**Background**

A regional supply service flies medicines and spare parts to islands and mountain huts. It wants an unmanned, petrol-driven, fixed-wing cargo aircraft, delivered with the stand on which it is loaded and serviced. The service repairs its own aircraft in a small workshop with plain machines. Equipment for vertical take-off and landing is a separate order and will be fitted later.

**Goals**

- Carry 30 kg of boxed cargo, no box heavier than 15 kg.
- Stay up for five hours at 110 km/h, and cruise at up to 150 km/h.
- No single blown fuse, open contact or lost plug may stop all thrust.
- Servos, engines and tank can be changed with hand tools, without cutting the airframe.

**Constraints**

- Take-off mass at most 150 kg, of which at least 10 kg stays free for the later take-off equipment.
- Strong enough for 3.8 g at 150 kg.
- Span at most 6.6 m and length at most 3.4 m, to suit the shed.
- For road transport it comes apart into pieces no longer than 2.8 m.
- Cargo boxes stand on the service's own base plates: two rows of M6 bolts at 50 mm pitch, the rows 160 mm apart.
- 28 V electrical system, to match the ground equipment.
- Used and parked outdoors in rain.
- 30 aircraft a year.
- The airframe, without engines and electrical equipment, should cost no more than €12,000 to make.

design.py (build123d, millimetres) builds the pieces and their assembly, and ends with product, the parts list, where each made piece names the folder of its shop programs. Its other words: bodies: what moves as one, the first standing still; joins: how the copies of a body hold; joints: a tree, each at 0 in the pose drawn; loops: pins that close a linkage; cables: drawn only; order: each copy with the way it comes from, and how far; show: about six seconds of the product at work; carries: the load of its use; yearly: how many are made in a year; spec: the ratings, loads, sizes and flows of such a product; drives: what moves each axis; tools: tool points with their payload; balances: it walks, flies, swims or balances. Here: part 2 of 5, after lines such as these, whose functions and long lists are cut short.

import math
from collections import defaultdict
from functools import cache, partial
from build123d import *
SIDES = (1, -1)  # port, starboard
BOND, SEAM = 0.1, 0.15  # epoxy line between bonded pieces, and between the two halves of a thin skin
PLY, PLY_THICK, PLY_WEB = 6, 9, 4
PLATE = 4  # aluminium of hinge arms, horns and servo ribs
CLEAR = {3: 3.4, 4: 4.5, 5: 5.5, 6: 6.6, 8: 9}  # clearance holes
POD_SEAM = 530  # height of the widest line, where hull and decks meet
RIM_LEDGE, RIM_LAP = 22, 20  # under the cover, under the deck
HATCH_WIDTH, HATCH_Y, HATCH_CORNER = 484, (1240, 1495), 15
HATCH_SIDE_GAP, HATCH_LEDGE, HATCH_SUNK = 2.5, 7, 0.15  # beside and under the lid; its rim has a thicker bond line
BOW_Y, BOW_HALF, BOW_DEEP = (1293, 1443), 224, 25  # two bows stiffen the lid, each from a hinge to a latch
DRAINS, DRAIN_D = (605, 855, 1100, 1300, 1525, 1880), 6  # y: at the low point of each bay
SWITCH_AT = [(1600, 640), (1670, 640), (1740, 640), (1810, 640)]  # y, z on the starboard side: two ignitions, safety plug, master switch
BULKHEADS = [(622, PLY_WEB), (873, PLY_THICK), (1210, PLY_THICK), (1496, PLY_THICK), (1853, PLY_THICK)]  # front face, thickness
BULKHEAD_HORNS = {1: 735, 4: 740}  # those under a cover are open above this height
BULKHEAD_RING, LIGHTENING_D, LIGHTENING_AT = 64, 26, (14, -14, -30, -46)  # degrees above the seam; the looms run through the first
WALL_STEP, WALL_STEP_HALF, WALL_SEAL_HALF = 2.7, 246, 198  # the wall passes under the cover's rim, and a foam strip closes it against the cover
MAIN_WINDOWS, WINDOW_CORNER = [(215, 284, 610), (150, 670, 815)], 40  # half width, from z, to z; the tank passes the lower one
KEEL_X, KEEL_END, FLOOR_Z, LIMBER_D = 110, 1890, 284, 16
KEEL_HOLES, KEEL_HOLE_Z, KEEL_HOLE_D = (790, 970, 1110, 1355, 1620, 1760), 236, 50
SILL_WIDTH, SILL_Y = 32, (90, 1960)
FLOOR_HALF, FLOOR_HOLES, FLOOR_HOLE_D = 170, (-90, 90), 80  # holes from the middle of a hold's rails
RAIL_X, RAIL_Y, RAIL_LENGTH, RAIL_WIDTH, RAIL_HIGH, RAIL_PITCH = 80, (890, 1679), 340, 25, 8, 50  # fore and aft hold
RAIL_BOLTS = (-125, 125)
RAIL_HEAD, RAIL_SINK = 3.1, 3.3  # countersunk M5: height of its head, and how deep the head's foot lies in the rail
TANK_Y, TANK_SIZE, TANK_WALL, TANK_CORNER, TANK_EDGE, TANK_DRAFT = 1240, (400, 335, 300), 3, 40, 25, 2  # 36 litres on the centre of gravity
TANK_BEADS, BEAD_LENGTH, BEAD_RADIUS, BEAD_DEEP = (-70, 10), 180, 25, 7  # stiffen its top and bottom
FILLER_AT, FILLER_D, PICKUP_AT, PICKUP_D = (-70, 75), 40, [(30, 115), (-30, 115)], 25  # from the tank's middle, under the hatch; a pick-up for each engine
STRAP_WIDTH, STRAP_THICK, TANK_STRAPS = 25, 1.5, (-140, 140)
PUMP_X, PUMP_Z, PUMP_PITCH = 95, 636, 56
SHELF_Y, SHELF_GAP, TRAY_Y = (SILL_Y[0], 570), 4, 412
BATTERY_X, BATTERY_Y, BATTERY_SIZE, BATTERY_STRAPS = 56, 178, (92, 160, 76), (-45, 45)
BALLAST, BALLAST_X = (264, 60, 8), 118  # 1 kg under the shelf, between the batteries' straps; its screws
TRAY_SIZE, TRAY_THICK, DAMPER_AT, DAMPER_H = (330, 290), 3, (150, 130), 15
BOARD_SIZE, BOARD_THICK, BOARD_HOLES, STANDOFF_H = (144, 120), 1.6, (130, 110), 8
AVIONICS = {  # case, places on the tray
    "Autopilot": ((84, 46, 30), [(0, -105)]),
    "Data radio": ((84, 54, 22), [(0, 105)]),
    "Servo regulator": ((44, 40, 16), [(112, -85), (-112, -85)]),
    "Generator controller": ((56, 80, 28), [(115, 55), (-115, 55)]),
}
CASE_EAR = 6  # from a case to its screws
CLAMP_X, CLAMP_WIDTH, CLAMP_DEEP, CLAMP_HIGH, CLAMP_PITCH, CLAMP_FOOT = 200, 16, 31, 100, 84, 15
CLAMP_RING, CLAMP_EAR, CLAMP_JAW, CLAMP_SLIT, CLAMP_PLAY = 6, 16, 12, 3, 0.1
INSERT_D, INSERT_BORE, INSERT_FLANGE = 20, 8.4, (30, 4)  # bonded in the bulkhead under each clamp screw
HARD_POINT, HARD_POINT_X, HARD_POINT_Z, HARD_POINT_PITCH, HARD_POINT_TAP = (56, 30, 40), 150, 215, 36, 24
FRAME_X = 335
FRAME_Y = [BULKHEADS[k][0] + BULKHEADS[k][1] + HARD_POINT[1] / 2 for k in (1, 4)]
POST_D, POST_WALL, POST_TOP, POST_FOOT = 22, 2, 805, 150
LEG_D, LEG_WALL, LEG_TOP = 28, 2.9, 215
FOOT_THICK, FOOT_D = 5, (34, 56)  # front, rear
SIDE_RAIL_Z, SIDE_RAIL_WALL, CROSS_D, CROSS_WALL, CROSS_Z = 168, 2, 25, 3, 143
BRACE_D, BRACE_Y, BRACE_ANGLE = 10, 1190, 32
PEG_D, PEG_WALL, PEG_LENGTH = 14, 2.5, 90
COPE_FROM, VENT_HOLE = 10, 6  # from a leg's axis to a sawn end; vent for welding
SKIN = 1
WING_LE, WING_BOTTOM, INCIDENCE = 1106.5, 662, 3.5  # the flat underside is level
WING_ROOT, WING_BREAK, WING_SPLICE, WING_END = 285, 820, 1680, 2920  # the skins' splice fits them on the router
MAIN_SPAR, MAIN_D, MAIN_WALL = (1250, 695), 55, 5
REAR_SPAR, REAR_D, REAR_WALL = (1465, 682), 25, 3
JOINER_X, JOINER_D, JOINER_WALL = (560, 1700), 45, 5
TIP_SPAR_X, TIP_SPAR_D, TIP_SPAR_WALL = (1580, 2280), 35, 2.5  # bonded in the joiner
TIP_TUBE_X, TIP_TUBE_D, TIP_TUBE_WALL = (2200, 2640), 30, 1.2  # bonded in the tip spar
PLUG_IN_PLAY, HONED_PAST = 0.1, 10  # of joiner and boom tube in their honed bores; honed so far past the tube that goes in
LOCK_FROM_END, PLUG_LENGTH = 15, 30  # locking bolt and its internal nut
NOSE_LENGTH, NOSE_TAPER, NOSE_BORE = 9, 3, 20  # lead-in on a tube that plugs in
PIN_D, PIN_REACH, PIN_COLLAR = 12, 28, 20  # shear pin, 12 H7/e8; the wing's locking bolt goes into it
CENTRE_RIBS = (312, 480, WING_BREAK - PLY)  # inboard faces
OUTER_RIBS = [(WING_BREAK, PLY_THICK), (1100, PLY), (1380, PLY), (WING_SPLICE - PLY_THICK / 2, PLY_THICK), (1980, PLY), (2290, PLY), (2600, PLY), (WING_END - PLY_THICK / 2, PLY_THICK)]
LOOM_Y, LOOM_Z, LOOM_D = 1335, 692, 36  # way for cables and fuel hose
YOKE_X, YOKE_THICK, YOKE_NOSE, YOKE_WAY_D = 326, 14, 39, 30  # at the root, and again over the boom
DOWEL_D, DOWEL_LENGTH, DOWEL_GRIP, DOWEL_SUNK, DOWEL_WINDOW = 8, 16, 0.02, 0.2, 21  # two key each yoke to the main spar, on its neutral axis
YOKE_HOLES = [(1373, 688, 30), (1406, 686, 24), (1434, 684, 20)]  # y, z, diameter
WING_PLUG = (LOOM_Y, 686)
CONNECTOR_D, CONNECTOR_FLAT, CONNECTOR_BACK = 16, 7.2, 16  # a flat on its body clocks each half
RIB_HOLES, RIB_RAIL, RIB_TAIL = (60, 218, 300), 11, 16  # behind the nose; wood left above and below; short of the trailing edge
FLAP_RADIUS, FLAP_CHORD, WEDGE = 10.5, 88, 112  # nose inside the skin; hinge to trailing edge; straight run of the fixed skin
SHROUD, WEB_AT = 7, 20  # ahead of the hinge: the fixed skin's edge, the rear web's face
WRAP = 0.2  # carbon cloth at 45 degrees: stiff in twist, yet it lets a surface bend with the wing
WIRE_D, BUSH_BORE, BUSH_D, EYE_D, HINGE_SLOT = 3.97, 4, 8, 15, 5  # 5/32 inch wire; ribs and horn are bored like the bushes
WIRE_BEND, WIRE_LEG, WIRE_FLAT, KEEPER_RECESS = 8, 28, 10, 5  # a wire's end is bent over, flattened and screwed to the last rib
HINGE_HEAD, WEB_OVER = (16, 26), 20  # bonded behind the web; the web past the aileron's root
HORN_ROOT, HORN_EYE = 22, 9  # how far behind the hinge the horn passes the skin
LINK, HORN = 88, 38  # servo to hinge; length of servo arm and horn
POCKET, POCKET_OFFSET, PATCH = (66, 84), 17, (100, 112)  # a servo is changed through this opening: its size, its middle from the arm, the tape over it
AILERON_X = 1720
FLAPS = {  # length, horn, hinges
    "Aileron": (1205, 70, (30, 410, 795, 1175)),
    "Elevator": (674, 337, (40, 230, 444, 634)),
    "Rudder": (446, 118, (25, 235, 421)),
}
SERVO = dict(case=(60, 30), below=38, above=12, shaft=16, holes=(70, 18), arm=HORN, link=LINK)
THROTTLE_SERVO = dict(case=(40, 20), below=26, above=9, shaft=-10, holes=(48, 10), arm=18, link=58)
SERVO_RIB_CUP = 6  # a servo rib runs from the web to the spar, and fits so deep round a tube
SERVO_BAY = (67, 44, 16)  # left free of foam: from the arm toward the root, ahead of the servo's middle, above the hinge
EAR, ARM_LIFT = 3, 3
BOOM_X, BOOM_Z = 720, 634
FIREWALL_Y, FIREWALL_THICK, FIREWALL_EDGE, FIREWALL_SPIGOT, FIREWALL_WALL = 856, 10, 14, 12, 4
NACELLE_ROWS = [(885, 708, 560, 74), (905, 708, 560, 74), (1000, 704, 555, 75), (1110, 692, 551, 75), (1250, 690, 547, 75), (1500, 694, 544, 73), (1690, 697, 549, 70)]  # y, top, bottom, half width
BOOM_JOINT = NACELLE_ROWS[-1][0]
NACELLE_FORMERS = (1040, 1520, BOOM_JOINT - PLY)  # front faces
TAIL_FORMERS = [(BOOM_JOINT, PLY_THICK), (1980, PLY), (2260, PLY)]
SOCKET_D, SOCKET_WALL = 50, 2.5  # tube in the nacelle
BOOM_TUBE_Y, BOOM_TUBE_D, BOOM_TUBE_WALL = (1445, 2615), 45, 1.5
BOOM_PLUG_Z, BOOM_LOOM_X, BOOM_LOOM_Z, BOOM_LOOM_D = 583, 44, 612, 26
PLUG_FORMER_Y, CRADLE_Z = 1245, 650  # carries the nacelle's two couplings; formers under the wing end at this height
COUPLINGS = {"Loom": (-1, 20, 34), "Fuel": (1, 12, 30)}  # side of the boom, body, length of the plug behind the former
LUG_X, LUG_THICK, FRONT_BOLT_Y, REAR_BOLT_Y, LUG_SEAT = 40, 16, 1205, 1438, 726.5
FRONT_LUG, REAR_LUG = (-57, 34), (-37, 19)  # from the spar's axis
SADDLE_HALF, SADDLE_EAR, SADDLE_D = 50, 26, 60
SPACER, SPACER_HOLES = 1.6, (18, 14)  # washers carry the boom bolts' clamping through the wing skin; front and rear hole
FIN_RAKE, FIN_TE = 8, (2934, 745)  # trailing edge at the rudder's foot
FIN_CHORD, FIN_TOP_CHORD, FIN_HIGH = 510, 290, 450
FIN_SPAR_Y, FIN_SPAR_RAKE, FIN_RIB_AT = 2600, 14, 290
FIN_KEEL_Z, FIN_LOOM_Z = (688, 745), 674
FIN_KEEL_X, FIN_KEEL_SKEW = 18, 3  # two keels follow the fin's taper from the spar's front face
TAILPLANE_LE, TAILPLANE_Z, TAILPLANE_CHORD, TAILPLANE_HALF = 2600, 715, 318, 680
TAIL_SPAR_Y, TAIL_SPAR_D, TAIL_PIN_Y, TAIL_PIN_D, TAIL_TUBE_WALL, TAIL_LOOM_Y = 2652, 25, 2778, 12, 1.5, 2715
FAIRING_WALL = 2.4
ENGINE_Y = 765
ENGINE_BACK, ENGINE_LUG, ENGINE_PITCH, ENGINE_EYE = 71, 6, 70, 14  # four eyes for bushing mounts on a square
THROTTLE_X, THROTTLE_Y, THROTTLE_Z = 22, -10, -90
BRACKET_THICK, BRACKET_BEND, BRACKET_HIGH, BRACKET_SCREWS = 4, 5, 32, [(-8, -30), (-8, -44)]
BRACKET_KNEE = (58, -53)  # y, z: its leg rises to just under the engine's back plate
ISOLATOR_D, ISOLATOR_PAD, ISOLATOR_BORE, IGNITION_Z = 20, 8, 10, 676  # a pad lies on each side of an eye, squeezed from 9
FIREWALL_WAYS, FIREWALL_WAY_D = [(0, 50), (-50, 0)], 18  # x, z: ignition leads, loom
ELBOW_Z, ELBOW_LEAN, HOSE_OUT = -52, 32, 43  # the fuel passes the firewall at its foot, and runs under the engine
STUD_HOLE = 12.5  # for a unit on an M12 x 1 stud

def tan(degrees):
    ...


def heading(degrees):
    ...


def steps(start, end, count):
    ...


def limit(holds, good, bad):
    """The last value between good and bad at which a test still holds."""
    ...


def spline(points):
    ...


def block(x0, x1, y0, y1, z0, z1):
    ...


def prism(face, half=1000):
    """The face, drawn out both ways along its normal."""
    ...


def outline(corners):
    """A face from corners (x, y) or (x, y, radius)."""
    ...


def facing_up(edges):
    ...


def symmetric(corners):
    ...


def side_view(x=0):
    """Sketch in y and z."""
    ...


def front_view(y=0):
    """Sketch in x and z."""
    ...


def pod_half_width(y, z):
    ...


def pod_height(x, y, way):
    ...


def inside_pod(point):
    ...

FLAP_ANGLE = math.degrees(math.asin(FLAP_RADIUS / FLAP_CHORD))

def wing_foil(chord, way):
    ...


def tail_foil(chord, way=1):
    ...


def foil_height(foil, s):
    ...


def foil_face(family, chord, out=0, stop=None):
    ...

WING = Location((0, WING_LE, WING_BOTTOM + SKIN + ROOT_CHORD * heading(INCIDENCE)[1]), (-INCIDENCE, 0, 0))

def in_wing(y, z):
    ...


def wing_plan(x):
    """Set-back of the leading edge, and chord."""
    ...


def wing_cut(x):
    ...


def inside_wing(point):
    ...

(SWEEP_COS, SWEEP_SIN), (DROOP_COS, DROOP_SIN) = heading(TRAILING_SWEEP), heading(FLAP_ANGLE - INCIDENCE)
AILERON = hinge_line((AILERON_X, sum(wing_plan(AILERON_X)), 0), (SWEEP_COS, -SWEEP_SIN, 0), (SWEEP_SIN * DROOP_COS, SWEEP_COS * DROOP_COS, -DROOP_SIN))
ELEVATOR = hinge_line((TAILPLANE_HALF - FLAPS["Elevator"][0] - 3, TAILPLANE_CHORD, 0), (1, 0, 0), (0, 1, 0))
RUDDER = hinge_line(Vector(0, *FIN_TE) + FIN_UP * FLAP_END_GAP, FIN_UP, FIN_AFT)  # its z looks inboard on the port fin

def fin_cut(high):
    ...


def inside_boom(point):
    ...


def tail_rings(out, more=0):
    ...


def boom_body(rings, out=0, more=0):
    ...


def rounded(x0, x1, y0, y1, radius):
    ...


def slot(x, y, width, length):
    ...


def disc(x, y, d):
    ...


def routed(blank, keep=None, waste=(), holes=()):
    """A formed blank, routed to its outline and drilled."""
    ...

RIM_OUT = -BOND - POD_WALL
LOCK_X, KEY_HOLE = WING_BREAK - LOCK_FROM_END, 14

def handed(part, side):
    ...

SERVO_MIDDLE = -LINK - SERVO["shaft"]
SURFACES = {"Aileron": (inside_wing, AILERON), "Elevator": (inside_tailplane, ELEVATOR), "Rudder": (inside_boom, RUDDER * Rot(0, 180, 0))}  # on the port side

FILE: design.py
@cache
def make_root_fairing(side=-1):
    """Fills the room between the tailplane's end and the fin; its flat face lies on x = 0."""
    if side > 0:
        return mirror(make_root_fairing(), Plane.YZ)
    gap = BOOM_X - TAILPLANE_HALF - 0.5
    with BuildPart() as fairing:
        with BuildSketch(side_view()):
            add(foil_face(tail_foil, TAILPLANE_CHORD, SKIN))
            with Locations((TAILPLANE_CHORD, 0)):
                Rectangle(30, 20, mode=Mode.SUBTRACT)
            for y, d in ((TAIL_SPAR_Y, TAIL_SPAR_D + 0.6), (TAIL_PIN_Y, TAIL_PIN_D + 0.6), (TAIL_LOOM_Y, 14)):
                with Locations((y - TAILPLANE_LE, 0)):
                    Circle(d / 2, mode=Mode.SUBTRACT)
        extrude(amount=-gap)
        with BuildSketch(side_view(-FAIRING_WALL)):
            add(foil_face(tail_foil, TAILPLANE_CHORD, SKIN - FAIRING_WALL, TAILPLANE_CHORD - 2 * RIB_TAIL))
        extrude(amount=-gap, mode=Mode.SUBTRACT)
        add(Pos(TAILPLANE_HALF - BOOM_X, -TAILPLANE_LE, -TAILPLANE_Z) * boom_body(tail_rings, SKIN + BOND), mode=Mode.SUBTRACT)
    return fairing.part


def flap_edges(out):
    """One side of the control surfaces' section, round the hinge."""
    lean_cos, lean_sin = heading(FLAP_ANGLE)
    radius, lift = FLAP_RADIUS + out, Vector(lean_sin, lean_cos)
    tail = Vector(FLAP_CHORD, 0) + lift * out
    edges = [Edge.make_tangent_arc((-radius, 0), (0, 1), lift * radius), Edge.make_line(lift * radius, tail)]
    return edges + ([Edge.make_tangent_arc(tail, (lean_cos, -lean_sin), (FLAP_CHORD + out, 0))] if out > 0 else [])


def flap_waste(kind):
    _, horn, hinges = FLAPS[kind]
    return [slot(x, -6, HINGE_SLOT, 32) for x in hinges] + [slot(horn, 0, PLATE + 0.2, 2 * HORN_ROOT + PLATE)]


@cache
def make_flap_skin(kind, side=1):
    if side < 0:
        return handed(make_flap_skin(kind), side)
    inner, outer = flap_edges(0), flap_edges(SKIN)
    section = facing_up(inner + outer + [Edge.make_line(inner[0] @ 0, outer[0] @ 0), Edge.make_line(inner[-1] @ 1, outer[-1] @ 1)])
    return routed(Solid.extrude(side_view().location * section, (FLAPS[kind][0], 0, 0)), block(-10, 1300, -20, 100, SEAM / 2, 20), flap_waste(kind))


@cache
def make_flap_wrap(kind):
    """Round both skins and their seams, slit for hinges and horn."""
    with BuildPart() as wrap:
        with BuildSketch(side_view()):
            for out, mode in ((SKIN + BOND + WRAP, Mode.ADD), (SKIN + BOND, Mode.SUBTRACT)):
                add(facing_up([half for edge in flap_edges(out) for half in (edge, edge.mirror(Plane.XZ))]), mode=mode)
        extrude(amount=FLAPS[kind][0])
        add([prism(face) for face in flap_waste(kind)], mode=Mode.SUBTRACT)
    return wrap.part


# ---------------------------------------------------------------- plates, tubes and turned pieces

UPRIGHT = (Align.CENTER, Align.CENTER, Align.MIN)
HANGING = (Align.CENTER, Align.CENTER, Align.MAX)


def rectangle(x0, x1, y0, y1):
    return outline([(x0, y0), (x1, y0), (x1, y1), (x0, y1)])


def bonded(x, y, d):
    """The hole that a round piece is bonded in."""
    return disc(x, y, d + 2 * BOND)


def keyed(x, y):
    """The hole of a connector, with its flat on top."""
    return bonded(x, y, CONNECTOR_D) - rectangle(x - CONNECTOR_D, x + CONNECTOR_D, y + CONNECTOR_FLAT + BOND, y + CONNECTOR_D)


def pattern(across, along, x=0, y=0):
    return [(x + i * across / 2, y + j * along / 2) for i in SIDES for j in SIDES]


def plate(face, thickness, waste=()):
    with BuildPart() as blank:
        with BuildSketch():
            add(face)
            for opening in waste:
                add(opening, mode=Mode.SUBTRACT)
        extrude(amount=thickness)
    return blank.part


def turned(profile):
    """From corners (r, z) or (r, z, radius)."""
    with BuildPart() as piece:
        with BuildSketch(Plane.XZ):
            add(outline(profile))
        revolve(axis=Axis.Z)
    return piece.part


def tube(d, wall, length, locks=(), honed=()):
    """Along z from 0; the holes for locking bolts pass the wall toward +x. Honed seats are bore, start and end."""
    with BuildPart() as piece:
        with BuildSketch():
            Circle(d / 2)
            Circle(d / 2 - wall, mode=Mode.SUBTRACT)
        extrude(amount=length)
        for bore, start, end in honed:
            with Locations((0, 0, start)):
                Cylinder(bore / 2, end - start, align=UPRIGHT, mode=Mode.SUBTRACT)
        for z in locks:
            with Locations(Plane((0, 0, z), z_dir=(1, 0, 0))):
                Cylinder(CLEAR[6] / 2, d, align=UPRIGHT, mode=Mode.SUBTRACT)
    return piece.part


def reach(inside, plane, thickness, start, way):
    """The point at which a plate's edge comes to the skin round it, less the bond line."""
    origin, across, up, through_plate = plane.origin, plane.x_dir, plane.y_dir, plane.z_dir

    def holds(run):
        point = start + way * run
        return all(inside(origin + across * point.X + up * point.Y + through_plate * z) for z in (0, thickness))

    return start + way * (limit(holds, 0, 450) - BOND)


def strip(inside, plane, thickness, start, end, count=16):
    """The outline of a long plate between two skins."""
    upper, lower = ([reach(inside, plane, thickness, Vector(x, 0), Vector(0, way)) for x in steps(start, end, count)] for way in SIDES)
    return facing_up([spline(upper), spline(lower), Edge.make_line(upper[0], lower[0]), Edge.make_line(upper[-1], lower[-1])])


def meets(plane, thickness, other, y=0):
    """Where along x the two faces of a plate come to another plane."""
    return [(other.origin - plane.origin - plane.z_dir * z - plane.y_dir * y).dot(other.z_dir) / plane.x_dir.dot(other.z_dir) for z in (0, thickness)]


# ---------------------------------------------------------------- frames of the pod


def bay(k):
    """The room behind a bulkhead."""
    return sum(BULKHEADS[k]) + BOND, BULKHEADS[k + 1][0] - BOND


TANK_FRONT = TANK_Y - TANK_SIZE[1] / 2
FLOOR_TOP, SHELF_TOP = FLOOR_Z + BOND + PLY, POD_SEAM + PLY / 2 + BOND + PLY
SPARS = {2: (*MAIN_SPAR, MAIN_D), 3: (*REAR_SPAR, REAR_D)}  # by the bulkhead that carries them


def keel_bottom(y):
    return pod_height(KEEL_X + PLY / 2, y, -1) + BOND


def keel_lap(y):
    return round((keel_bottom(y) + FLOOR_Z) / 2)


def sill_edge(y):
    return pod_half_width(y, POD_SEAM - PLY / 2) - BOND


def sill_lap(y):
    return round(sill_edge(y) - SILL_WIDTH / 2)


def bulkhead_point(k, angle, inset=0):
    y, thickness = BULKHEADS[k]
    way = Vector(*heading(angle))
    return reach(inside_pod, front_view(y + thickness), thickness, Vector(0, POD_SEAM), way) - way * inset


def bulkhead_face(k, inset=0):
    return facing_up([spline([bulkhead_point(k, a, inset) for a in steps(start, start + 180, 36)]) for start in (0, 180)])


def bulkhead_bolts(k):
    """x, z and thread."""
    bolts = []
    if k in (1, 4):
        bolts += [(x, HARD_POINT_Z + HARD_POINT[2] / 2, 6) for x, _ in pattern(HARD_POINT_PITCH, 0, HARD_POINT_X)[::2]]
    if k in SPARS:
        bolts += [(CLAMP_X, SPARS[k][1] + way * CLAMP_PITCH / 2, 8) for way in SIDES]
    if k == 3:
        bolts += [(PUMP_X + way * PUMP_PITCH / 2, PUMP_Z, 4) for way in SIDES]
    return [(side * x, z, d) for x, z, d in bolts for side in SIDES]


def above_wall(half, inset, k=0):
    return rectangle(-half, half, SWITCH_AT[0][1], 1000) - bulkhead_face(k, inset)


def make_bulkhead(k):
    y, thickness = BULKHEADS[k]
    windows = [rounded(-half, half, low, high, WINDOW_CORNER) for half, low, high in MAIN_WINDOWS]
    holes = LIGHTENING_AT if k else LIGHTENING_AT[:1]
    with BuildPart() as bulkhead:
        with BuildSketch():
            add(bulkhead_face(k))
            if k == 0:
                add(above_wall(WALL_STEP_HALF, WALL_STEP), mode=Mode.SUBTRACT)
            elif k in BULKHEAD_HORNS:
                add(bulkhead_face(k, BULKHEAD_RING) & rectangle(-400, 400, FLOOR_Z, 1000), mode=Mode.SUBTRACT)
                add(rectangle(-400, 400, BULKHEAD_HORNS[k], 1000), mode=Mode.SUBTRACT)
            else:
                add(windows, mode=Mode.SUBTRACT)
            if k == 1:  # the tank rises through it
                add(rounded(-MAIN_WINDOWS[0][0], MAIN_WINDOWS[0][0], FLOOR_Z, 1000, WINDOW_CORNER), mode=Mode.SUBTRACT)
            if k == 2:
                with Locations([(x, FLOOR_Z) for x in TANK_STRAPS]):
                    Rectangle(STRAP_WIDTH + 4, 4 * STRAP_THICK, mode=Mode.SUBTRACT)
            if k == 3:  # the hatch's rim is bonded between it and the deck
                add(above_wall(HATCH_WIDTH / 2 + RIM_LAP, HATCH_SUNK - RIM_OUT, k), mode=Mode.SUBTRACT)
            for side in SIDES:
                add(rectangle(side * sill_lap(y), side * 400, POD_SEAM - PLY / 2 - BOND, POD_SEAM + PLY / 2 + BOND), mode=Mode.SUBTRACT)
                if k:
                    add(rectangle(side * KEEL_X - PLY / 2 - BOND, side * KEEL_X + PLY / 2 + BOND, 0, keel_lap(y) + BOND), mode=Mode.SUBTRACT)
            with Locations([bulkhead_point(k, a, BULKHEAD_RING / 2) for a in (*holes, *(180 - a for a in holes), *[-90] * bool(k))]):
                Circle(LIGHTENING_D / 2, mode=Mode.SUBTRACT)
            for x, z, thread in bulkhead_bolts(k):
                add(bonded(x, z, INSERT_D) if thread == 8 else disc(x, z, CLEAR[thread]), mode=Mode.SUBTRACT)
        extrude(amount=thickness)
    return bulkhead.part


def make_wall_seal():
    """Drawn as the cover squeezes it."""
    return plate(bulkhead_face(0) & above_wall(WALL_SEAL_HALF, WALL_STEP - BOND / 2), BULKHEADS[0][1])


def bow_place(y):
    return Pos(0, 0, pod_height(0, y, 1)) * front_view(y + PLY / 2).location


@cache
def make_hatch_bow():
    """Its origin lies at the lid's crown."""
    crown = pod_height(0, BOW_Y[0], 1)
    upper = [Vector(x, pod_height(x, BOW_Y[0], 1) - crown - 1.5 * BOND) for x in steps(-BOW_HALF, BOW_HALF, 28)]
    lower = [point - Vector(0, BOW_DEEP) for point in upper]
    return plate(facing_up([spline(upper), spline(lower), Edge.make_line(upper[0], lower[0]), Edge.make_line(upper[-1], lower[-1])]), PLY)


INSERT_PROFILE = [(INSERT_BORE / 2, -PLY_THICK), (INSERT_D / 2 - 0.5, -PLY_THICK), (INSERT_D / 2, 0.5 - PLY_THICK), (INSERT_D / 2, 0), (INSERT_FLANGE[0] / 2, 0), (INSERT_FLANGE[0] / 2, INSERT_FLANGE[1]), (INSERT_BORE / 2, INSERT_FLANGE[1])]


@cache
def make_clamp_insert():
    """The clamp's screw tightens on metal, and the wood bears on 20 mm."""
    return turned(INSERT_PROFILE)


@cache
def make_keel():
    belly = [Vector(y, keel_bottom(y)) for y in steps(bay(0)[0], KEEL_END, 30)]
    top = Wire.make_polygon([belly[-1], (KEEL_END, FLOOR_Z), (belly[0].X, FLOOR_Z), belly[0]], close=False)
    laps = [rectangle(y - BOND, y + thickness + BOND, keel_lap(y), 400) for y, thickness in BULKHEADS[1:]]
    limbers = [disc(y, keel_bottom(y), LIMBER_D) for y in DRAINS[1:-1]]
    return plate(facing_up([spline(belly), *top.edges()]), PLY, laps + limbers + [disc(y, KEEL_HOLE_Z, KEEL_HOLE_D) for y in KEEL_HOLES])


@cache
def make_sill():
    outer = [Vector(sill_edge(y), y) for y in steps(*SILL_Y, 40)]
    inner = [point - Vector(SILL_WIDTH, 0) for point in outer]
    face = facing_up([spline(outer), spline(inner), Edge.make_line(outer[0], inner[0]), Edge.make_line(outer[-1], inner[-1])])
    return plate(face, PLY, [rectangle(0, sill_lap(y) + BOND, y - BOND, y + thickness + BOND) for y, thickness in BULKHEADS])

def hold_floor(front, back, rails):
    bolts = [disc(side * RAIL_X, rails + y, CLEAR[5]) for side in SIDES for y in RAIL_BOLTS]
    return plate(rounded(-FLOOR_HALF, FLOOR_HALF, front, back, 10), PLY, bolts + [disc(0, rails + y, FLOOR_HOLE_D) for y in FLOOR_HOLES])


def make_payload_floor():
    return hold_floor(bay(0)[0], TANK_FRONT - 4 * STRAP_THICK, RAIL_Y[0])


def make_aft_floor():
    return hold_floor(*bay(3), RAIL_Y[1])


RAIL_TAPS = [k * RAIL_PITCH for k in range(-3, 4)]


@cache
def make_payload_rail():
    """M6 holes at 50 pitch take the payload."""
    with BuildPart() as rail:
        Box(RAIL_WIDTH, RAIL_LENGTH, RAIL_HIGH, align=UPRIGHT)
        with Locations([(0, y, RAIL_HIGH) for y in RAIL_TAPS]):
            Hole(3)
        with Locations([(0, y, RAIL_HIGH) for y in RAIL_BOLTS]):
            CounterSinkHole(CLEAR[5] / 2, 2.5 + RAIL_SINK, counter_sink_angle=90)
    return rail.part


def make_tank_floor():
    half = TANK_SIZE[1] / 2
    return plate(rounded(-FLOOR_HALF, FLOOR_HALF, -half, half, 10), PLY, [disc(0, y, FLOOR_HOLE_D) for y in FLOOR_HOLES])


def tank_body(inset=0):
    length, width, high = TANK_SIZE
    with BuildPart() as body:
        with BuildSketch():
            RectangleRounded(length - 2 * inset, width - 2 * inset, TANK_CORNER - inset)
        extrude(amount=high / 2 - inset, taper=TANK_DRAFT)
        fillet(body.edges().group_by(Axis.Z)[-1], TANK_EDGE - inset)
        for y in TANK_BEADS:
            axis = Axis((0, y, high / 2 + BEAD_RADIUS - BEAD_DEEP), (1, 0, 0))
            with BuildSketch(Plane(axis.position)):
                SlotCenterToCenter(BEAD_LENGTH, 2 * (BEAD_RADIUS + inset))
                split(bisect_by=Plane.XZ)
            revolve(axis=axis, mode=Mode.SUBTRACT)
        mirror(about=Plane.XY)
    return body.part


TANK_HOLES = [(FILLER_AT, FILLER_D), *((at, PICKUP_D) for at in PICKUP_AT)]


def make_tank():
    with BuildPart() as tank:
        add(tank_body())
        add(tank_body(TANK_WALL), mode=Mode.SUBTRACT)
        for at, d in TANK_HOLES:
            with Locations((*at, TANK_SIZE[2] / 2)):
                Hole(d / 2, 2 * TANK_WALL)
    return tank.part


DAMPERS = pattern(2 * DAMPER_AT[0], 2 * DAMPER_AT[1])


def make_shelf():
    port, starboard = ([Vector(side * (pod_half_width(y, SHELF_TOP) - SHELF_GAP), y) for y in steps(*SHELF_Y, 16)] for side in SIDES)
    face = facing_up([spline(port), spline(starboard), Edge.make_line(port[0], starboard[0]), Edge.make_line(port[-1], starboard[-1])])
    slots = [rectangle(x + way * BATTERY_SIZE[0] / 2, x + way * (BATTERY_SIZE[0] / 2 + PLY), BATTERY_Y + y - STRAP_WIDTH / 2 - 1, BATTERY_Y + y + STRAP_WIDTH / 2 + 1) for x in (BATTERY_X, -BATTERY_X) for way in SIDES for y in BATTERY_STRAPS]
    window = rounded(-DAMPER_AT[0] + 30, DAMPER_AT[0] - 30, TRAY_Y - DAMPER_AT[1] + 20, TRAY_Y + DAMPER_AT[1] - 20, 30)
    ballast = [disc(side * BALLAST_X, BATTERY_Y, CLEAR[6]) for side in SIDES]
    return plate(face, PLY, [*slots, window, *ballast, *(disc(x, TRAY_Y + y, CLEAR[4]) for x, y in DAMPERS)])


def make_ballast():
    """Sawn from flat bar, with two M6 threads."""
    length, width, thickness = BALLAST
    return plate(rectangle(-length / 2, length / 2, -width / 2, width / 2), thickness, [disc(side * BALLAST_X, 0, 6) for side in SIDES])


def case_screws(name):
    (length, _, _), places = AVIONICS[name]
    return [(x + way * (length / 2 + CASE_EAR), y) for x, y in places for way in SIDES]


TRAY_TAPS = pattern(*BOARD_HOLES) + [spot for name in AVIONICS for spot in case_screws(name)]


def make_tray():
    with BuildPart() as tray:
        with BuildSketch():
            RectangleRounded(*TRAY_SIZE, 12)
            RectangleRounded(BOARD_HOLES[0] - 20, BOARD_HOLES[1] - 20, 12, mode=Mode.SUBTRACT)
            with Locations(DAMPERS):
                Circle(CLEAR[4] / 2, mode=Mode.SUBTRACT)
            with Locations(TRAY_TAPS):
                Circle(1.5, mode=Mode.SUBTRACT)
        extrude(amount=TRAY_THICK)
    return tray.part


def make_power_board():
    with BuildPart() as board:
        with BuildSketch():
            Rectangle(*BOARD_SIZE)
            with GridLocations(*BOARD_HOLES, 2, 2):
                Circle(1.6, mode=Mode.SUBTRACT)
        extrude(amount=BOARD_THICK)
    return board.part


def pinch_x(d):
    return d / 2 + CLAMP_RING + CLAMP_EAR / 2 - 1


@cache
def make_spar_clamp(d):
    """A slit collar on a foot with two M8 threads; an M6 screw draws it shut."""
    ring, tip, foot = d / 2 + CLAMP_RING, d / 2 + CLAMP_RING + CLAMP_EAR, CLAMP_FOOT - CLAMP_DEEP
    upper = [(-CLAMP_DEEP, CLAMP_HIGH / 2, 2), (foot, CLAMP_HIGH / 2, 2), (foot, ring, 4), (ring * tan(30), ring, ring / 2 + 1), (ring * tan(30) + (ring - CLAMP_JAW) * tan(30), CLAMP_JAW, 3.5), (tip, CLAMP_JAW, 2)]
    with BuildPart() as clamp:
        with BuildSketch():
            add(outline([*upper, *((x, -y, radius) for x, y, radius in reversed(upper))]))
            Circle((d + CLAMP_PLAY) / 2, mode=Mode.SUBTRACT)
            add(rectangle(0, tip, -CLAMP_SLIT / 2, CLAMP_SLIT / 2), mode=Mode.SUBTRACT)
        extrude(amount=CLAMP_WIDTH)
        with Locations([Plane((-CLAMP_DEEP, way * CLAMP_PITCH / 2, CLAMP_WIDTH / 2), z_dir=(-1, 0, 0)) for way in SIDES]):
            Hole(4)
        with Locations(Plane((pinch_x(d), 0, CLAMP_WIDTH / 2), z_dir=(0, 1, 0))):
            Cylinder(CLEAR[6] / 2, ring, align=UPRIGHT, mode=Mode.SUBTRACT)
            Cylinder(3, ring, align=HANGING, mode=Mode.SUBTRACT)
    return clamp.part


@cache
def make_hard_point():
    """Takes the ground frame's peg on an M8 thread."""
    _, deep, high = HARD_POINT
    with BuildPart() as block:
        Box(*HARD_POINT, align=UPRIGHT)
        Cylinder(4, HARD_POINT_TAP, align=UPRIGHT, mode=Mode.SUBTRACT)
        with Locations([front_view(-deep / 2).shift_origin((way * HARD_POINT_PITCH / 2, -deep / 2, high / 2)) for way in SIDES]):
            Hole(3)
    return block.part


# ---------------------------------------------------------------- ground frame

RAIL_TOP = SIDE_RAIL_Z + POST_D / 2
BRACE_LENGTH = (FRAME_Y[1] - POST_D / 2 - BRACE_Y) / heading(BRACE_ANGLE)[0]


@cache
def make_leg():
    return tube(LEG_D, LEG_WALL, LEG_TOP - FOOT_THICK)


@cache
def make_post():
    return tube(POST_D, POST_WALL, POST_TOP - POST_FOOT)


@cache
def make_foot(d):
    return plate(disc(0, 0, d), FOOT_THICK, [disc(0, 0, VENT_HOLE)])


def coped_tube(d, wall, span, pegs=()):
    """Along x between two legs."""
    with BuildPart() as piece:
        with BuildSketch(side_view()):
            Circle(d / 2)
            Circle(d / 2 - wall, mode=Mode.SUBTRACT)
        extrude(amount=span / 2 - COPE_FROM, both=True)
        with GridLocations(span, 0, 2, 1):
            Cylinder(LEG_D / 2 + BOND, 2 * d, mode=Mode.SUBTRACT)
        for x in pegs:
            with Locations((x, 0)):
                Cylinder(PEG_D / 2 + BOND, 2 * d, mode=Mode.SUBTRACT)
    return piece.part


@cache
def make_side_rail():
    return coped_tube(POST_D, SIDE_RAIL_WALL, FRAME_Y[1] - FRAME_Y[0])


@cache
def make_cross_tube():
    return coped_tube(CROSS_D, CROSS_WALL, 2 * FRAME_X, (HARD_POINT_X, -HARD_POINT_X))


@cache
def make_brace():
    with BuildPart() as brace:
        with Locations((0, 0, -2 * BRACE_D)):
            Cylinder(BRACE_D / 2, BRACE_LENGTH + 4 * BRACE_D, align=UPRIGHT)
        split(bisect_by=Plane((0, 0, 0), z_dir=(heading(BRACE_ANGLE)[0], 0, heading(BRACE_ANGLE)[1])))
        split(bisect_by=Plane((0, 0, BRACE_LENGTH), z_dir=(heading(BRACE_ANGLE)[1], 0, -heading(BRACE_ANGLE)[0])))
    return brace.part


@cache
def make_peg():
    return tube(PEG_D, PEG_WALL, PEG_LENGTH)


# ---------------------------------------------------------------- inside the wing

WEB_FRONT = front_view(-WEB_AT - PLY_WEB)  # in a control surface's frame
JOINER_BORE, BOOM_TUBE_BORE, REAR_BORE, TAIL_SPAR_BORE = JOINER_D - 2 * JOINER_WALL, BOOM_TUBE_D - 2 * BOOM_TUBE_WALL, REAR_D - 2 * REAR_WALL, TAIL_SPAR_D - 2 * TAIL_TUBE_WALL


def honed_seat(bore, outer, inner):
    """In the far end of one tube, for the next; both are given by their ends."""
    return bore, inner[0] - HONED_PAST - outer[0], outer[1] - outer[0]


MAIN_SEATS = [(JOINER_D + PLUG_IN_PLAY, 0, WING_BREAK - JOINER_X[0] + HONED_PAST), honed_seat(JOINER_D + PLUG_IN_PLAY, (-WING_BREAK, WING_BREAK), JOINER_X)]
JOINER_SEAT, TIP_SPAR_SEAT = honed_seat(TIP_SPAR_D + 2 * BOND, JOINER_X, TIP_SPAR_X), honed_seat(TIP_TUBE_D + 2 * BOND, TIP_SPAR_X, TIP_TUBE_X)
BOOM_SEAT = honed_seat(BOOM_TUBE_D + PLUG_IN_PLAY, (FIREWALL_Y, BOOM_JOINT), BOOM_TUBE_Y)
DOWEL_HOLE, DOWEL_STATIONS = DOWEL_D - DOWEL_GRIP, [WING_BREAK + side * x for side in SIDES for x in (YOKE_X, BOOM_X)]
WING_LOCKS = (WING_BREAK - LOCK_X, WING_BREAK + LOCK_X)


def make_main_spar():
    """Its y runs aft: no hole passes its top or bottom."""
    with BuildPart() as spar:
        add(tube(MAIN_D, MAIN_WALL, 2 * WING_BREAK, honed=MAIN_SEATS))
        with Locations([Plane((0, 0, z), z_dir=(0, 1, 0)) for z in DOWEL_STATIONS]):
            Hole(DOWEL_HOLE / 2)
    return spar.part


def make_rear_spar():
    return tube(REAR_D, REAR_WALL, 2 * WING_BREAK, WING_LOCKS)


@cache
def make_joiner():
    return tube(JOINER_D, JOINER_WALL, JOINER_X[1] - JOINER_X[0], honed=[JOINER_SEAT])


@cache
def make_tip_spar():
    return tube(TIP_SPAR_D, TIP_SPAR_WALL, TIP_SPAR_X[1] - TIP_SPAR_X[0], honed=[TIP_SPAR_SEAT])


@cache
def make_tip_tube():
    return tube(TIP_TUBE_D, TIP_TUBE_WALL, TIP_TUBE_X[1] - TIP_TUBE_X[0])


def plug_profile(bore, hole=0):
    """Bonded in a tube's end, with a lead-in at both ends."""
    r = bore / 2 - BOND
    return [(hole / 2, 0), (r - 0.5, 0), (r, 0.5), (r, PLUG_LENGTH - 0.5), (r - 0.5, PLUG_LENGTH), (hole / 2, PLUG_LENGTH)]


def nose_profile(d, bore):
    """Bonded in a tube up to its shoulder at z = 0; its cone leads the tube into the socket."""
    r, head = bore / 2 - BOND, d / 2 - 0.2
    return [(NOSE_BORE / 2, -PLUG_LENGTH), (r - 0.5, -PLUG_LENGTH), (r, 0.5 - PLUG_LENGTH), (r, 0), (head, 0), (head, 1), (head - NOSE_TAPER, NOSE_LENGTH), (NOSE_BORE / 2, NOSE_LENGTH)]


@cache
def make_joiner_plug():
    return turned(nose_profile(JOINER_D, JOINER_BORE))


def cross_drilled(profile, z, d):
    """A turned piece with a hole from its axis toward +x."""
    with BuildPart() as piece:
        add(turned(profile))
        with Locations(Plane((0, 0, z), z_dir=(1, 0, 0))):
            Cylinder(d / 2, MAIN_D, align=UPRIGHT, mode=Mode.SUBTRACT)
    return piece.part


@cache
def make_boom_plug():
    """The internal nut of the tail's locking bolt, M6."""
    return cross_drilled(nose_profile(BOOM_TUBE_D, BOOM_TUBE_BORE), -LOCK_FROM_END, 6)


@cache
def make_pin_bush():
    return cross_drilled([(PIN_D / 2, 0.5), (PIN_D / 2 + 0.5, 0), *plug_profile(REAR_BORE, PIN_D)[1:]], LOCK_FROM_END, CLEAR[6])


PIN_PLAY, PIN_HEAD = 0.04, 3
PIN_PROFILE = [(0, -PIN_REACH), (PIN_D / 2 - 1.5, -PIN_REACH), ((PIN_D - PIN_PLAY) / 2, 4 - PIN_REACH), ((PIN_D - PIN_PLAY) / 2, PLY_THICK), (PIN_COLLAR / 2, PLY_THICK), (PIN_COLLAR / 2, PLY_THICK + PIN_HEAD), (0, PLY_THICK + PIN_HEAD)]


@cache
def make_shear_pin():
    """M6 across."""
    with BuildPart() as pin:
        add(turned(PIN_PROFILE))
        with Locations(Plane((0, 0, -LOCK_FROM_END), z_dir=(1, 0, 0))):
            Hole(3)
    return pin.part


def rib_hole(s, x):
    """Place and diameter of a lightening hole."""
    back, chord = wing_plan(min(x, WING_END))
    above, below = (foil_height(wing_foil(chord, way), s - back) for way in SIDES)
    return s, (above - below) / 2, min(round(above + below - 2 * RIB_RAIL), LOOM_D)


def wing_rib(x, thickness, seats, loom=None):
    """Seats are y, z and diameter of what is bonded in it; loom is its opening for cables. Ribs before the aileron end at its web."""
    back, chord = wing_plan(min(x + thickness, WING_END))
    waste, end = [bonded(*in_wing(y, z), d) for y, z, d in seats] + [loom] * bool(loom), back + chord
    if x > AILERON_X:
        web = Plane(AILERON * WEB_FRONT.location)
        low, high = (min(meets(side_view(x), thickness, web, z)) - BOND for z in (-50, 50))
        waste, end = waste + [outline([(low, -50), (600, -50), (600, 50), (high, 50)])], (low + high) / 2
    for s, high, d in (rib_hole(s, x + thickness) for s in (RIB_HOLES[::2] if loom else RIB_HOLES)):
        if d >= 12 and s + d < end:
            waste.append(disc(s, high, d))
    return plate(Pos(back, 0) * foil_face(wing_foil, chord, -BOND, chord - RIB_TAIL), thickness, waste)


@cache
def make_centre_rib(end=False):
    loom = keyed(*in_wing(*WING_PLUG)) if end else disc(*in_wing(LOOM_Y, LOOM_Z), LOOM_D)
    return wing_rib(CENTRE_RIBS[0], PLY, [(*MAIN_SPAR, MAIN_D), (*REAR_SPAR, REAR_D)], loom)


OUTER_TUBES = {"Joiner": (JOINER_X, JOINER_D), "Tip spar": (TIP_SPAR_X, TIP_SPAR_D), "Tip tube": (TIP_TUBE_X, TIP_TUBE_D)}


def rib_tube(x):
    return next((name for name, ((_, end), _) in OUTER_TUBES.items() if x < end), None)


@cache
def make_outer_rib(k):
    x, thickness = OUTER_RIBS[k]
    seats = [(*MAIN_SPAR, OUTER_TUBES[rib_tube(x)][1])] if rib_tube(x) else []
    if k == 0:
        return wing_rib(x, thickness, [*seats, (*REAR_SPAR, PIN_D)], keyed(*in_wing(*WING_PLUG)))
    return wing_rib(x, thickness, seats, disc(*in_wing(*WING_PLUG), CONNECTOR_D) if x < AILERON_X else None)


WING_FLOOR = WING_BOTTOM + SKIN + BOND


def wing_roof(y):
    return limit(lambda z: inside_wing(Vector(0, *in_wing(y, z))), REAR_SPAR[1], 800) - BOND


def lug(spar, d, corners, bolt_y, hole):
    """Bonded round a spar; drawn about its axis."""
    with BuildPart() as piece:
        with BuildSketch():
            add(outline([(y, z - spar[1], 3) for y, z in corners]))
            Circle(d / 2 + BOND, mode=Mode.SUBTRACT)
        extrude(amount=LUG_THICK)
        with Locations(Plane((bolt_y - spar[0], 0, LUG_THICK / 2), z_dir=(0, 1, 0))):
            Hole(hole / 2)
    return piece.part


@cache
def make_front_lug():
    front, back = FRONT_LUG
    return lug(MAIN_SPAR, MAIN_D, [(front, WING_FLOOR), (back, WING_FLOOR), (back, LUG_SEAT), (front, LUG_SEAT)], FRONT_BOLT_Y, CLEAR[8])


@cache
def make_rear_lug():
    corners = [(y, WING_FLOOR) for y in REAR_LUG] + [(y, wing_roof(REAR_SPAR[0] + y)) for y in REAR_LUG[::-1]]
    return lug(REAR_SPAR, REAR_D, corners, REAR_BOLT_Y, 6)


@cache
def make_yoke():
    """Round both spars: over the boom it puts the tail's moment into the main spar as torsion, and at the root it takes it out again.

    Its two dowels carry all 390 N m without the bond; the rear one goes in from a window.
    """
    front, tail = MAIN_SPAR[0] - YOKE_NOSE, [REAR_SPAR[0] + y for y in REAR_LUG[::-1]]
    corners = [(front, WING_FLOOR), (tail[0], WING_FLOOR), *((y, wing_roof(y)) for y in (*tail, MAIN_SPAR[0] + YOKE_NOSE)), (front, LUG_SEAT)]
    window = disc(MAIN_SPAR[0] + YOKE_NOSE + DOWEL_WINDOW / 2, MAIN_SPAR[1], DOWEL_WINDOW)
    with BuildPart() as yoke:
        with BuildSketch(Plane((-MAIN_SPAR[0], -MAIN_SPAR[1], 0))):
            add(outline([(y, z, 3) for y, z in corners]))
            add([bonded(*MAIN_SPAR, MAIN_D), bonded(*REAR_SPAR, REAR_D), window, disc(LOOM_Y, LOOM_Z, YOKE_WAY_D), *(disc(*hole) for hole in YOKE_HOLES)], mode=Mode.SUBTRACT)
        extrude(amount=YOKE_THICK)
        with Locations(Plane((-YOKE_NOSE, 0, YOKE_THICK / 2), z_dir=(-1, 0, 0))):
            Hole(DOWEL_HOLE / 2, 2 * YOKE_NOSE + DOWEL_WINDOW / 2)
    return yoke.part


def spanwise(s, high, d, x0, x1):
    return Solid.make_cylinder(d / 2, x1 - x0, Plane((x0, s, high), z_dir=(1, 0, 0)))


def core(x0, x1, ribs, voids):
    """Foam, risen in the open wing under the upper skin's tool and through the ribs' nose holes; waxed blanks keep the voids free."""
    sections = [wing_cut(x).location * foil_face(wing_foil, wing_plan(x)[1], -BOND, wing_plan(x)[1] - RIB_TAIL).outer_wire() for x in (x0 + BOND, x1 - BOND)]
    with BuildPart() as foam:
        add(Solid.make_loft(sections, ruled=True))
        for x, thickness in ribs:
            s, high, d = rib_hole(RIB_HOLES[0], x + thickness)
            add(block(x - BOND, x + thickness + BOND, -10, 600, -100, 100) - spanwise(s, high, d - 2 * BOND, x0, x1), mode=Mode.SUBTRACT)
        for void in voids:
            add(void, mode=Mode.SUBTRACT)
    return foam.part


@cache
def make_centre_core(side=1):
    if side < 0:
        return handed(make_centre_core(), side)
    ways = [spanwise(*in_wing(*at), d, 0, WING_BREAK) for at, d in ((MAIN_SPAR, MAIN_D + 2 * BOND), (REAR_SPAR, REAR_D + 2 * BOND), ((LOOM_Y, LOOM_Z), LOOM_D))]
    fittings = [(x, YOKE_THICK + 4, MAIN_SPAR[0] - YOKE_NOSE, REAR_SPAR[0] + REAR_LUG[1]) for x in (YOKE_X, BOOM_X)]
    fittings += [(BOOM_X + way * LUG_X, LUG_THICK, y + front, y + back) for way in SIDES for (y, _), (front, back) in ((MAIN_SPAR, FRONT_LUG), (REAR_SPAR, REAR_LUG))]
    seats = [block(x - wide / 2 - BOND, x + wide / 2 + BOND, front - BOND, back + BOND, CRADLE_Z, 800) for x, wide, front, back in fittings]
    shafts = [(LOCK_X, *REAR_SPAR, KEY_HOLE), *((BOOM_X + way * BOOM_LOOM_X, LOOM_Y, LOOM_Z, BOOM_LOOM_D) for way in SIDES)]
    wells = [Solid.make_cylinder(d / 2, z - CRADLE_Z, Plane((x, y, CRADLE_Z))) for x, y, z, d in shafts]
    return core(CENTRE_RIBS[0] + PLY, CENTRE_RIBS[-1], [(x, PLY) for x in CENTRE_RIBS[1:-1]], ways + [WING.inverse() * void for void in seats + wells])


@cache
def make_outer_core(side=1):
    if side < 0:
        return handed(make_outer_core(), side)
    root, (_, horn, hinges), web = sum(OUTER_RIBS[0]), FLAPS["Aileron"], -WEB_AT - PLY_WEB - BOND
    rounds = [(MAIN_SPAR, d + 2 * BOND, end + BOND) for (_, end), d in OUTER_TUBES.values()]
    rounds += [(REAR_SPAR, PIN_COLLAR + 2 * BOND, root + PIN_HEAD + BOND), (WING_PLUG, BOOM_LOOM_D, root + CONNECTOR_BACK), (WING_PLUG, CONNECTOR_D, AILERON_X + horn / 2)]
    rib = horn - servo_rise(SERVO)
    bays = [block(-WEB_OVER - BOND, 1400, web, 200, -50, 50), block(rib - PLATE - BOND, rib + BOND, spar_seat("Aileron")[0], 0, -50, 50)]
    bays += [block(horn - SERVO_BAY[0], horn + POCKET_OFFSET + POCKET[0] / 2, SERVO_MIDDLE - SERVO_BAY[1], 0, -50, SERVO_BAY[2])]
    bays += [block(x - PLATE / 2 - BOND, x + PLATE / 2 + BOND, web - HINGE_HEAD[0] - BOND, 0, -50, 50) for x in hinges]
    return core(root, OUTER_RIBS[-1][0], OUTER_RIBS[1:-1], [spanwise(*in_wing(*at), d, 0, end) for at, d, end in rounds] + [AILERON * void for void in bays])


# ---------------------------------------------------------------- control surfaces and their drives

WEB_HALF = (FLAP_CHORD + WEB_AT) * tan(FLAP_ANGLE) - BOND


def hinge_slots(places):
    return [rectangle(x - PLATE / 2 - BOND, x + PLATE / 2 + BOND, -EYE_D / 2 - BOND, EYE_D / 2 + BOND) for x in places]


@cache
def make_aileron_web():
    length, _, hinges = FLAPS["Aileron"]
    return plate(rectangle(-WEB_OVER, length + 8, -WEB_HALF / SWEEP_COS, WEB_HALF / SWEEP_COS), PLY_WEB, hinge_slots(hinges))


def make_elevator_web():
    hinges = [side * (ELEVATOR.position.X + x) for x in FLAPS["Elevator"][2] for side in SIDES]
    return plate(rectangle(-TAILPLANE_HALF, TAILPLANE_HALF, -WEB_HALF, WEB_HALF), PLY_WEB, hinge_slots(hinges))


@cache
def make_rudder_web():
    length, _, hinges = FLAPS["Rudder"]
    face = strip(inside_boom, Plane(RUDDER * front_view(-WEB_AT).location), PLY_WEB, FIN_KEEL_Z[0] - FIN_TE[1] - 20, length)
    return plate(face, PLY_WEB, hinge_slots(hinges))


@cache
def make_hinge_arm():
    behind = WEB_AT + PLY_WEB + BOND
    with BuildPart() as arm:
        with BuildSketch():
            Circle(EYE_D / 2)
            add(rectangle(-behind, 0, -EYE_D / 2, EYE_D / 2))
            add(rounded(-behind - HINGE_HEAD[0], -behind, -HINGE_HEAD[1] / 2, HINGE_HEAD[1] / 2, 2))
            Circle(BUSH_D / 2, mode=Mode.SUBTRACT)
        extrude(amount=PLATE)
    return arm.part


KEEPER_Y, WIRE_EYE = WIRE_LEG - WIRE_FLAT / 2, (1.96 * WIRE_D, 0.4 * WIRE_D)  # its screw; width and thickness of the flat


@cache
def make_hinge_wire(kind):
    """Along z from the surface's root; its leg points to +x, flat on the keeper rib."""
    seat, flat = FLAPS[kind][0] - KEEPER_RECESS, WIRE_LEG - WIRE_FLAT
    axis, round_to = seat + WIRE_D / 2, flat - 1.2 * WIRE_D
    with BuildPart() as wire:
        with BuildLine(Plane.XZ) as path:
            FilletPolyline((0, 0), (0, axis), (round_to, axis), radius=WIRE_BEND)
        with BuildSketch():
            Circle(WIRE_D / 2)
        sweep(path=path.line)
        with BuildSketch(side_view(round_to)), Locations((0, axis)):
            Circle(WIRE_D / 2)
        with BuildSketch(side_view(flat)) as eye, Locations((0, seat + WIRE_EYE[1] / 2)):
            Rectangle(*WIRE_EYE)
        loft()
        extrude(eye.sketch, amount=WIRE_FLAT)
        with Locations((KEEPER_Y, 0, axis)):
            Hole(CLEAR[3] / 2)
    return wire.part


def flap_section():
    nose, wedge = flap_edges(-BOND)
    upper = [nose, Edge.make_line(wedge @ 0, wedge @ (1 - RIB_TAIL / FLAP_CHORD))]
    lower = [edge.mirror(Plane.XZ) for edge in upper]
    return facing_up(upper + lower + [Edge.make_line(upper[1] @ 1, lower[1] @ 1)])


@cache
def make_flap_rib():
    return plate(flap_section(), PLY_WEB, [disc(0, 0, BUSH_BORE)])


@cache
def make_keeper_rib():
    """The wire's bend lies in its slot; M3 for the wire's eye."""
    return plate(flap_section(), PLATE, [Pos(WIRE_BEND / 2, 0) * Rot(0, 0, 90) * slot(0, 0, HINGE_SLOT, WIRE_BEND + HINGE_SLOT), disc(KEEPER_Y, 0, 3)])


@cache
def make_horn():
    """A rib that reaches through both skins; its long end takes the link."""
    front, back = ((FLAP_CHORD - y) * tan(FLAP_ANGLE) + SKIN for y in (2, HORN_ROOT))
    with BuildPart() as horn:
        with BuildSketch():
            add(flap_section())
            add(outline([(2, front), (2, -front), (-HORN_EYE / 2, -HORN), (HORN_EYE / 2, -HORN), (HORN_ROOT, -back), (HORN_ROOT, back)]))
            with Locations((0, -HORN)):
                Circle(HORN_EYE / 2)
                Circle(CLEAR[3] / 2, mode=Mode.SUBTRACT)
            Circle(BUSH_BORE / 2, mode=Mode.SUBTRACT)
        extrude(amount=PLATE)
    return horn.part


def servo_rise(servo):
    """From its mounting face to the middle of its arm."""
    return servo["above"] + ARM_LIFT + PLATE / 2


def servo_window(servo, x, y=0):
    length, width = servo["case"]
    return rounded(x - length / 2 - 0.2, x + length / 2 + 0.2, y - width / 2 - 0.2, y + width / 2 + 0.2, 2)


SERVO_TAPS = pattern(*SERVO["holes"], SERVO_MIDDLE)


def servo_plane(kind):
    frame = {"Aileron": AILERON, "Elevator": ELEVATOR, "Rudder": RUDDER}[kind]
    return Plane(frame * side_view(FLAPS[kind][1] - servo_rise(SERVO) - PLATE).location)


def spar_seat(kind):
    """Middle and diameter of the spar's way through the plane of a servo rib, which may lie askew to it."""
    (s, high), d = (in_wing(*MAIN_SPAR), TIP_SPAR_D) if kind == "Aileron" else ((TAIL_SPAR_Y - TAILPLANE_LE, 0), TAIL_SPAR_D)
    plane = servo_plane(kind).offset(PLATE / 2)
    middle, askew = plane.to_local_coords(plane.intersect(Axis((0, s, high), (1, 0, 0)))), plane.z_dir.get_angle(Vector(1, 0, 0))
    return middle.X, middle.Y, d / heading(askew)[0] + PLATE * tan(askew) + 2 * BOND


@cache
def make_servo_rib(kind):
    """Bonded to both skins, the spar and the web."""
    plane, waste = servo_plane(kind), [servo_window(SERVO, SERVO_MIDDLE), *(disc(x, y, 3) for x, y in SERVO_TAPS)]
    if kind == "Rudder":
        front = max(meets(plane, PLATE, FIN_SPAR.offset(PLY_THICK))) + BOND
    else:
        y, high, d = spar_seat(kind)
        front, waste = y + d / 2 - SERVO_RIB_CUP, [*waste, disc(y, high, d)]
    if kind == "Elevator":
        waste.append(bonded(TAIL_PIN_Y - TAILPLANE_LE - ELEVATOR.position.Y, 0, TAIL_PIN_D))
    return plate(strip(SURFACES[kind][0], plane, PLATE, front, -WEB_AT - PLY_WEB - BOND), PLATE, waste)


BRACKET_FACE = THROTTLE_X - servo_rise(THROTTLE_SERVO)
BRACKET_MIDDLE = THROTTLE_Y + THROTTLE_SERVO["link"] + THROTTLE_SERVO["shaft"]
BRACKET_TAPS = pattern(*THROTTLE_SERVO["holes"], BRACKET_MIDDLE, THROTTLE_Z)
BRACKET_LEG = (BRACKET_MIDDLE - THROTTLE_SERVO["holes"][0] / 2 - 5, THROTTLE_Z - BRACKET_HIGH / 2, THROTTLE_Z + BRACKET_HIGH / 2)  # front, bottom, top

BRACKET_FLANGE = (BRACKET_SCREWS[0][0] - 14, BRACKET_SCREWS[0][0] + 6, BRACKET_SCREWS[0][1] + 7)  # left, right, top
BRACKET_RELIEF = BRACKET_FACE - BRACKET_THICK - BRACKET_BEND - BRACKET_FLANGE[1]  # from the flange's edge to the bend


@cache
def make_throttle_bracket():
    (front, bottom, top), (left, right, flange_top), (knee_y, knee) = BRACKET_LEG, BRACKET_FLANGE, BRACKET_KNEE
    inner, back = BRACKET_FACE - BRACKET_THICK, ENGINE_BACK + BRACKET_THICK
    with BuildPart() as bracket:
        with BuildSketch(Plane.XY.offset(bottom)):
            add(outline([(inner, front), (BRACKET_FACE, front), (BRACKET_FACE, back, BRACKET_BEND + BRACKET_THICK), (left, back), (left, ENGINE_BACK), (inner, ENGINE_BACK, BRACKET_BEND)]))
        extrude(amount=knee - bottom)
        with BuildSketch(front_view(back)):
            add(outline([(left, bottom), (right + BRACKET_RELIEF, bottom), (right + BRACKET_RELIEF, knee), (right, knee, BRACKET_RELIEF - BOND), (right, flange_top, 4), (left, flange_top, 4)]))
            with Locations(BRACKET_SCREWS):
                Circle(CLEAR[4] / 2, mode=Mode.SUBTRACT)
        extrude(amount=BRACKET_THICK)
        with BuildSketch(side_view(inner)):
            add([servo_window(THROTTLE_SERVO, BRACKET_MIDDLE, THROTTLE_Z), *(disc(y, z, 3) for y, z in BRACKET_TAPS)])
            add(outline([(front, top), (knee_y, knee), (front, knee)]))
        extrude(amount=BRACKET_THICK, mode=Mode.SUBTRACT)
    return bracket.part


# ---------------------------------------------------------------- inside booms and tail

BOOM_LOCK_Y = BOOM_TUBE_Y[0] + LOCK_FROM_END
NOSE_RADIUS, FIREWALL_DEEP = NACELLE_ROWS[0][3], NACELLE_ROWS[0][0] - FIREWALL_Y
FIREWALL_PROFILE = [
    (SOCKET_D / 2 + BOND, 0),
    (NOSE_RADIUS + SKIN, 0, FIREWALL_EDGE),
    (NOSE_RADIUS + SKIN, FIREWALL_DEEP),
    (NOSE_RADIUS - BOND, FIREWALL_DEEP),
    (NOSE_RADIUS - BOND, FIREWALL_DEEP + FIREWALL_SPIGOT),
    (NOSE_RADIUS + SKIN - FIREWALL_WALL, FIREWALL_DEEP + FIREWALL_SPIGOT),
    (NOSE_RADIUS + SKIN - FIREWALL_WALL, FIREWALL_THICK, 3),
    (SOCKET_D / 2 + BOND, FIREWALL_THICK),
]
ENGINE_MOUNTS = pattern(ENGINE_PITCH, ENGINE_PITCH)


@cache
def make_firewall():
    """Its z runs aft and its y down."""
    with BuildPart() as firewall:
        add(turned(FIREWALL_PROFILE))
        with Locations(ENGINE_MOUNTS):
            Hole(3)
        with Locations([(x, -z) for x, z in FIREWALL_WAYS]):
            Hole(FIREWALL_WAY_D / 2)
        with Locations((0, -ELBOW_Z)):
            Hole(STUD_HOLE / 2)
    return firewall.part


SLEEVE = 2 * ISOLATOR_PAD + ENGINE_LUG
PILLAR_LENGTH, SLEEVE_D = FIREWALL_Y - ENGINE_Y - ENGINE_BACK - ISOLATOR_PAD + SLEEVE, ISOLATOR_BORE - 0.1
PILLAR_PROFILE = [(CLEAR[6] / 2, 0), (SLEEVE_D / 2 - 0.5, 0), (SLEEVE_D / 2, 0.5), (SLEEVE_D / 2, SLEEVE), (ISOLATOR_D / 2, SLEEVE), (ISOLATOR_D / 2, PILLAR_LENGTH), (CLEAR[6] / 2, PILLAR_LENGTH)]


@cache
def make_engine_pillar():
    """Its sleeve passes both pads and the engine's eye; the nut tightens on it, and a washer wider than the eye keeps the engine captive."""
    return turned(PILLAR_PROFILE)


@cache
def make_socket_tube():
    return tube(SOCKET_D, SOCKET_WALL, BOOM_JOINT - FIREWALL_Y, [BOOM_LOCK_Y - FIREWALL_Y], [BOOM_SEAT])


@cache
def make_boom_tube():
    return tube(BOOM_TUBE_D, BOOM_TUBE_WALL, BOOM_TUBE_Y[1] - BOOM_TUBE_Y[0], [LOCK_FROM_END])


SADDLE_TOP = WING_FLOOR - SPACER - BOOM_Z


@cache
def make_saddle(hole):
    """Bonded round the socket tube, bolted under the wing."""
    with BuildPart() as saddle:
        with BuildSketch():
            ear = SADDLE_TOP - SADDLE_EAR
            add(outline(symmetric([(SADDLE_D / 2, -SADDLE_D / 2, 25), (SADDLE_D / 2, ear, 4), (SADDLE_HALF, ear, 2), (SADDLE_HALF, SADDLE_TOP, 2)])))
            Circle(SOCKET_D / 2 + BOND, mode=Mode.SUBTRACT)
        extrude(amount=LUG_THICK)
        with Locations([Plane((side * LUG_X, SADDLE_TOP, LUG_THICK / 2), z_dir=(0, 1, 0)) for side in SIDES]):
            Hole(hole / 2)
    return saddle.part


def former(y, thickness, waste):
    ring = [reach(inside_boom, front_view(y + thickness), thickness, Vector(0, BOOM_Z), Vector(*heading(a))) for a in steps(0, 360, 24)[:-1]]
    return plate(facing_up([Edge.make_spline(ring, periodic=True)]), thickness, waste)


def cradle(y, holes):
    """A former under the wing; the tail's lead passes its foot."""
    return former(y, PLY, [bonded(0, BOOM_Z, SOCKET_D), rectangle(-100, 100, CRADLE_Z, 800), disc(0, BOOM_PLUG_Z, CONNECTOR_D), *holes])


@cache
def make_nacelle_former(k):
    looms = [disc(side * BOOM_LOOM_X, BOOM_LOOM_Z, BOOM_LOOM_D) for side in SIDES]
    if k == 1:
        return cradle(NACELLE_FORMERS[k], looms)
    return former(NACELLE_FORMERS[k], PLY, [bonded(0, BOOM_Z, SOCKET_D), *([keyed(0, BOOM_PLUG_Z)] if k else looms)])


@cache
def make_plug_former():
    return cradle(PLUG_FORMER_Y, [bonded(way * BOOM_LOOM_X, BOOM_LOOM_Z, d) for way, d, _ in COUPLINGS.values()])


@cache
def make_tail_former(k):
    return former(*TAIL_FORMERS[k], [bonded(0, BOOM_Z, BOOM_TUBE_D), bonded(0, FIN_LOOM_Z, CONNECTOR_D) if k else keyed(0, BOOM_PLUG_Z)])


SPAR_COS, SPAR_SIN = heading(FIN_SPAR_RAKE)
FIN_SPAR = Plane((0, FIN_SPAR_Y, BOOM_Z), x_dir=(0, SPAR_SIN, SPAR_COS), z_dir=(0, SPAR_COS, -SPAR_SIN))
FIN_WEB = Plane(RUDDER * WEB_FRONT.location)
FIN_TOP = fin_cut(FIN_HIGH).offset(-PLY_THICK / 2)
(SKEW_COS, SKEW_SIN), KEEL_LEAN = heading(FIN_KEEL_SKEW), PLY_THICK * tan(FIN_KEEL_SKEW)


def fin_keel_plane(way):
    """The middle of a keel: x runs up the fin spar's front face, y aft."""
    aft = FIN_SPAR.z_dir * SKEW_COS - Vector(way * SKEW_SIN, 0)
    return Plane(FIN_SPAR.origin + Vector(way * FIN_KEEL_X, 0), x_dir=FIN_SPAR.x_dir, z_dir=FIN_SPAR.x_dir.cross(aft))
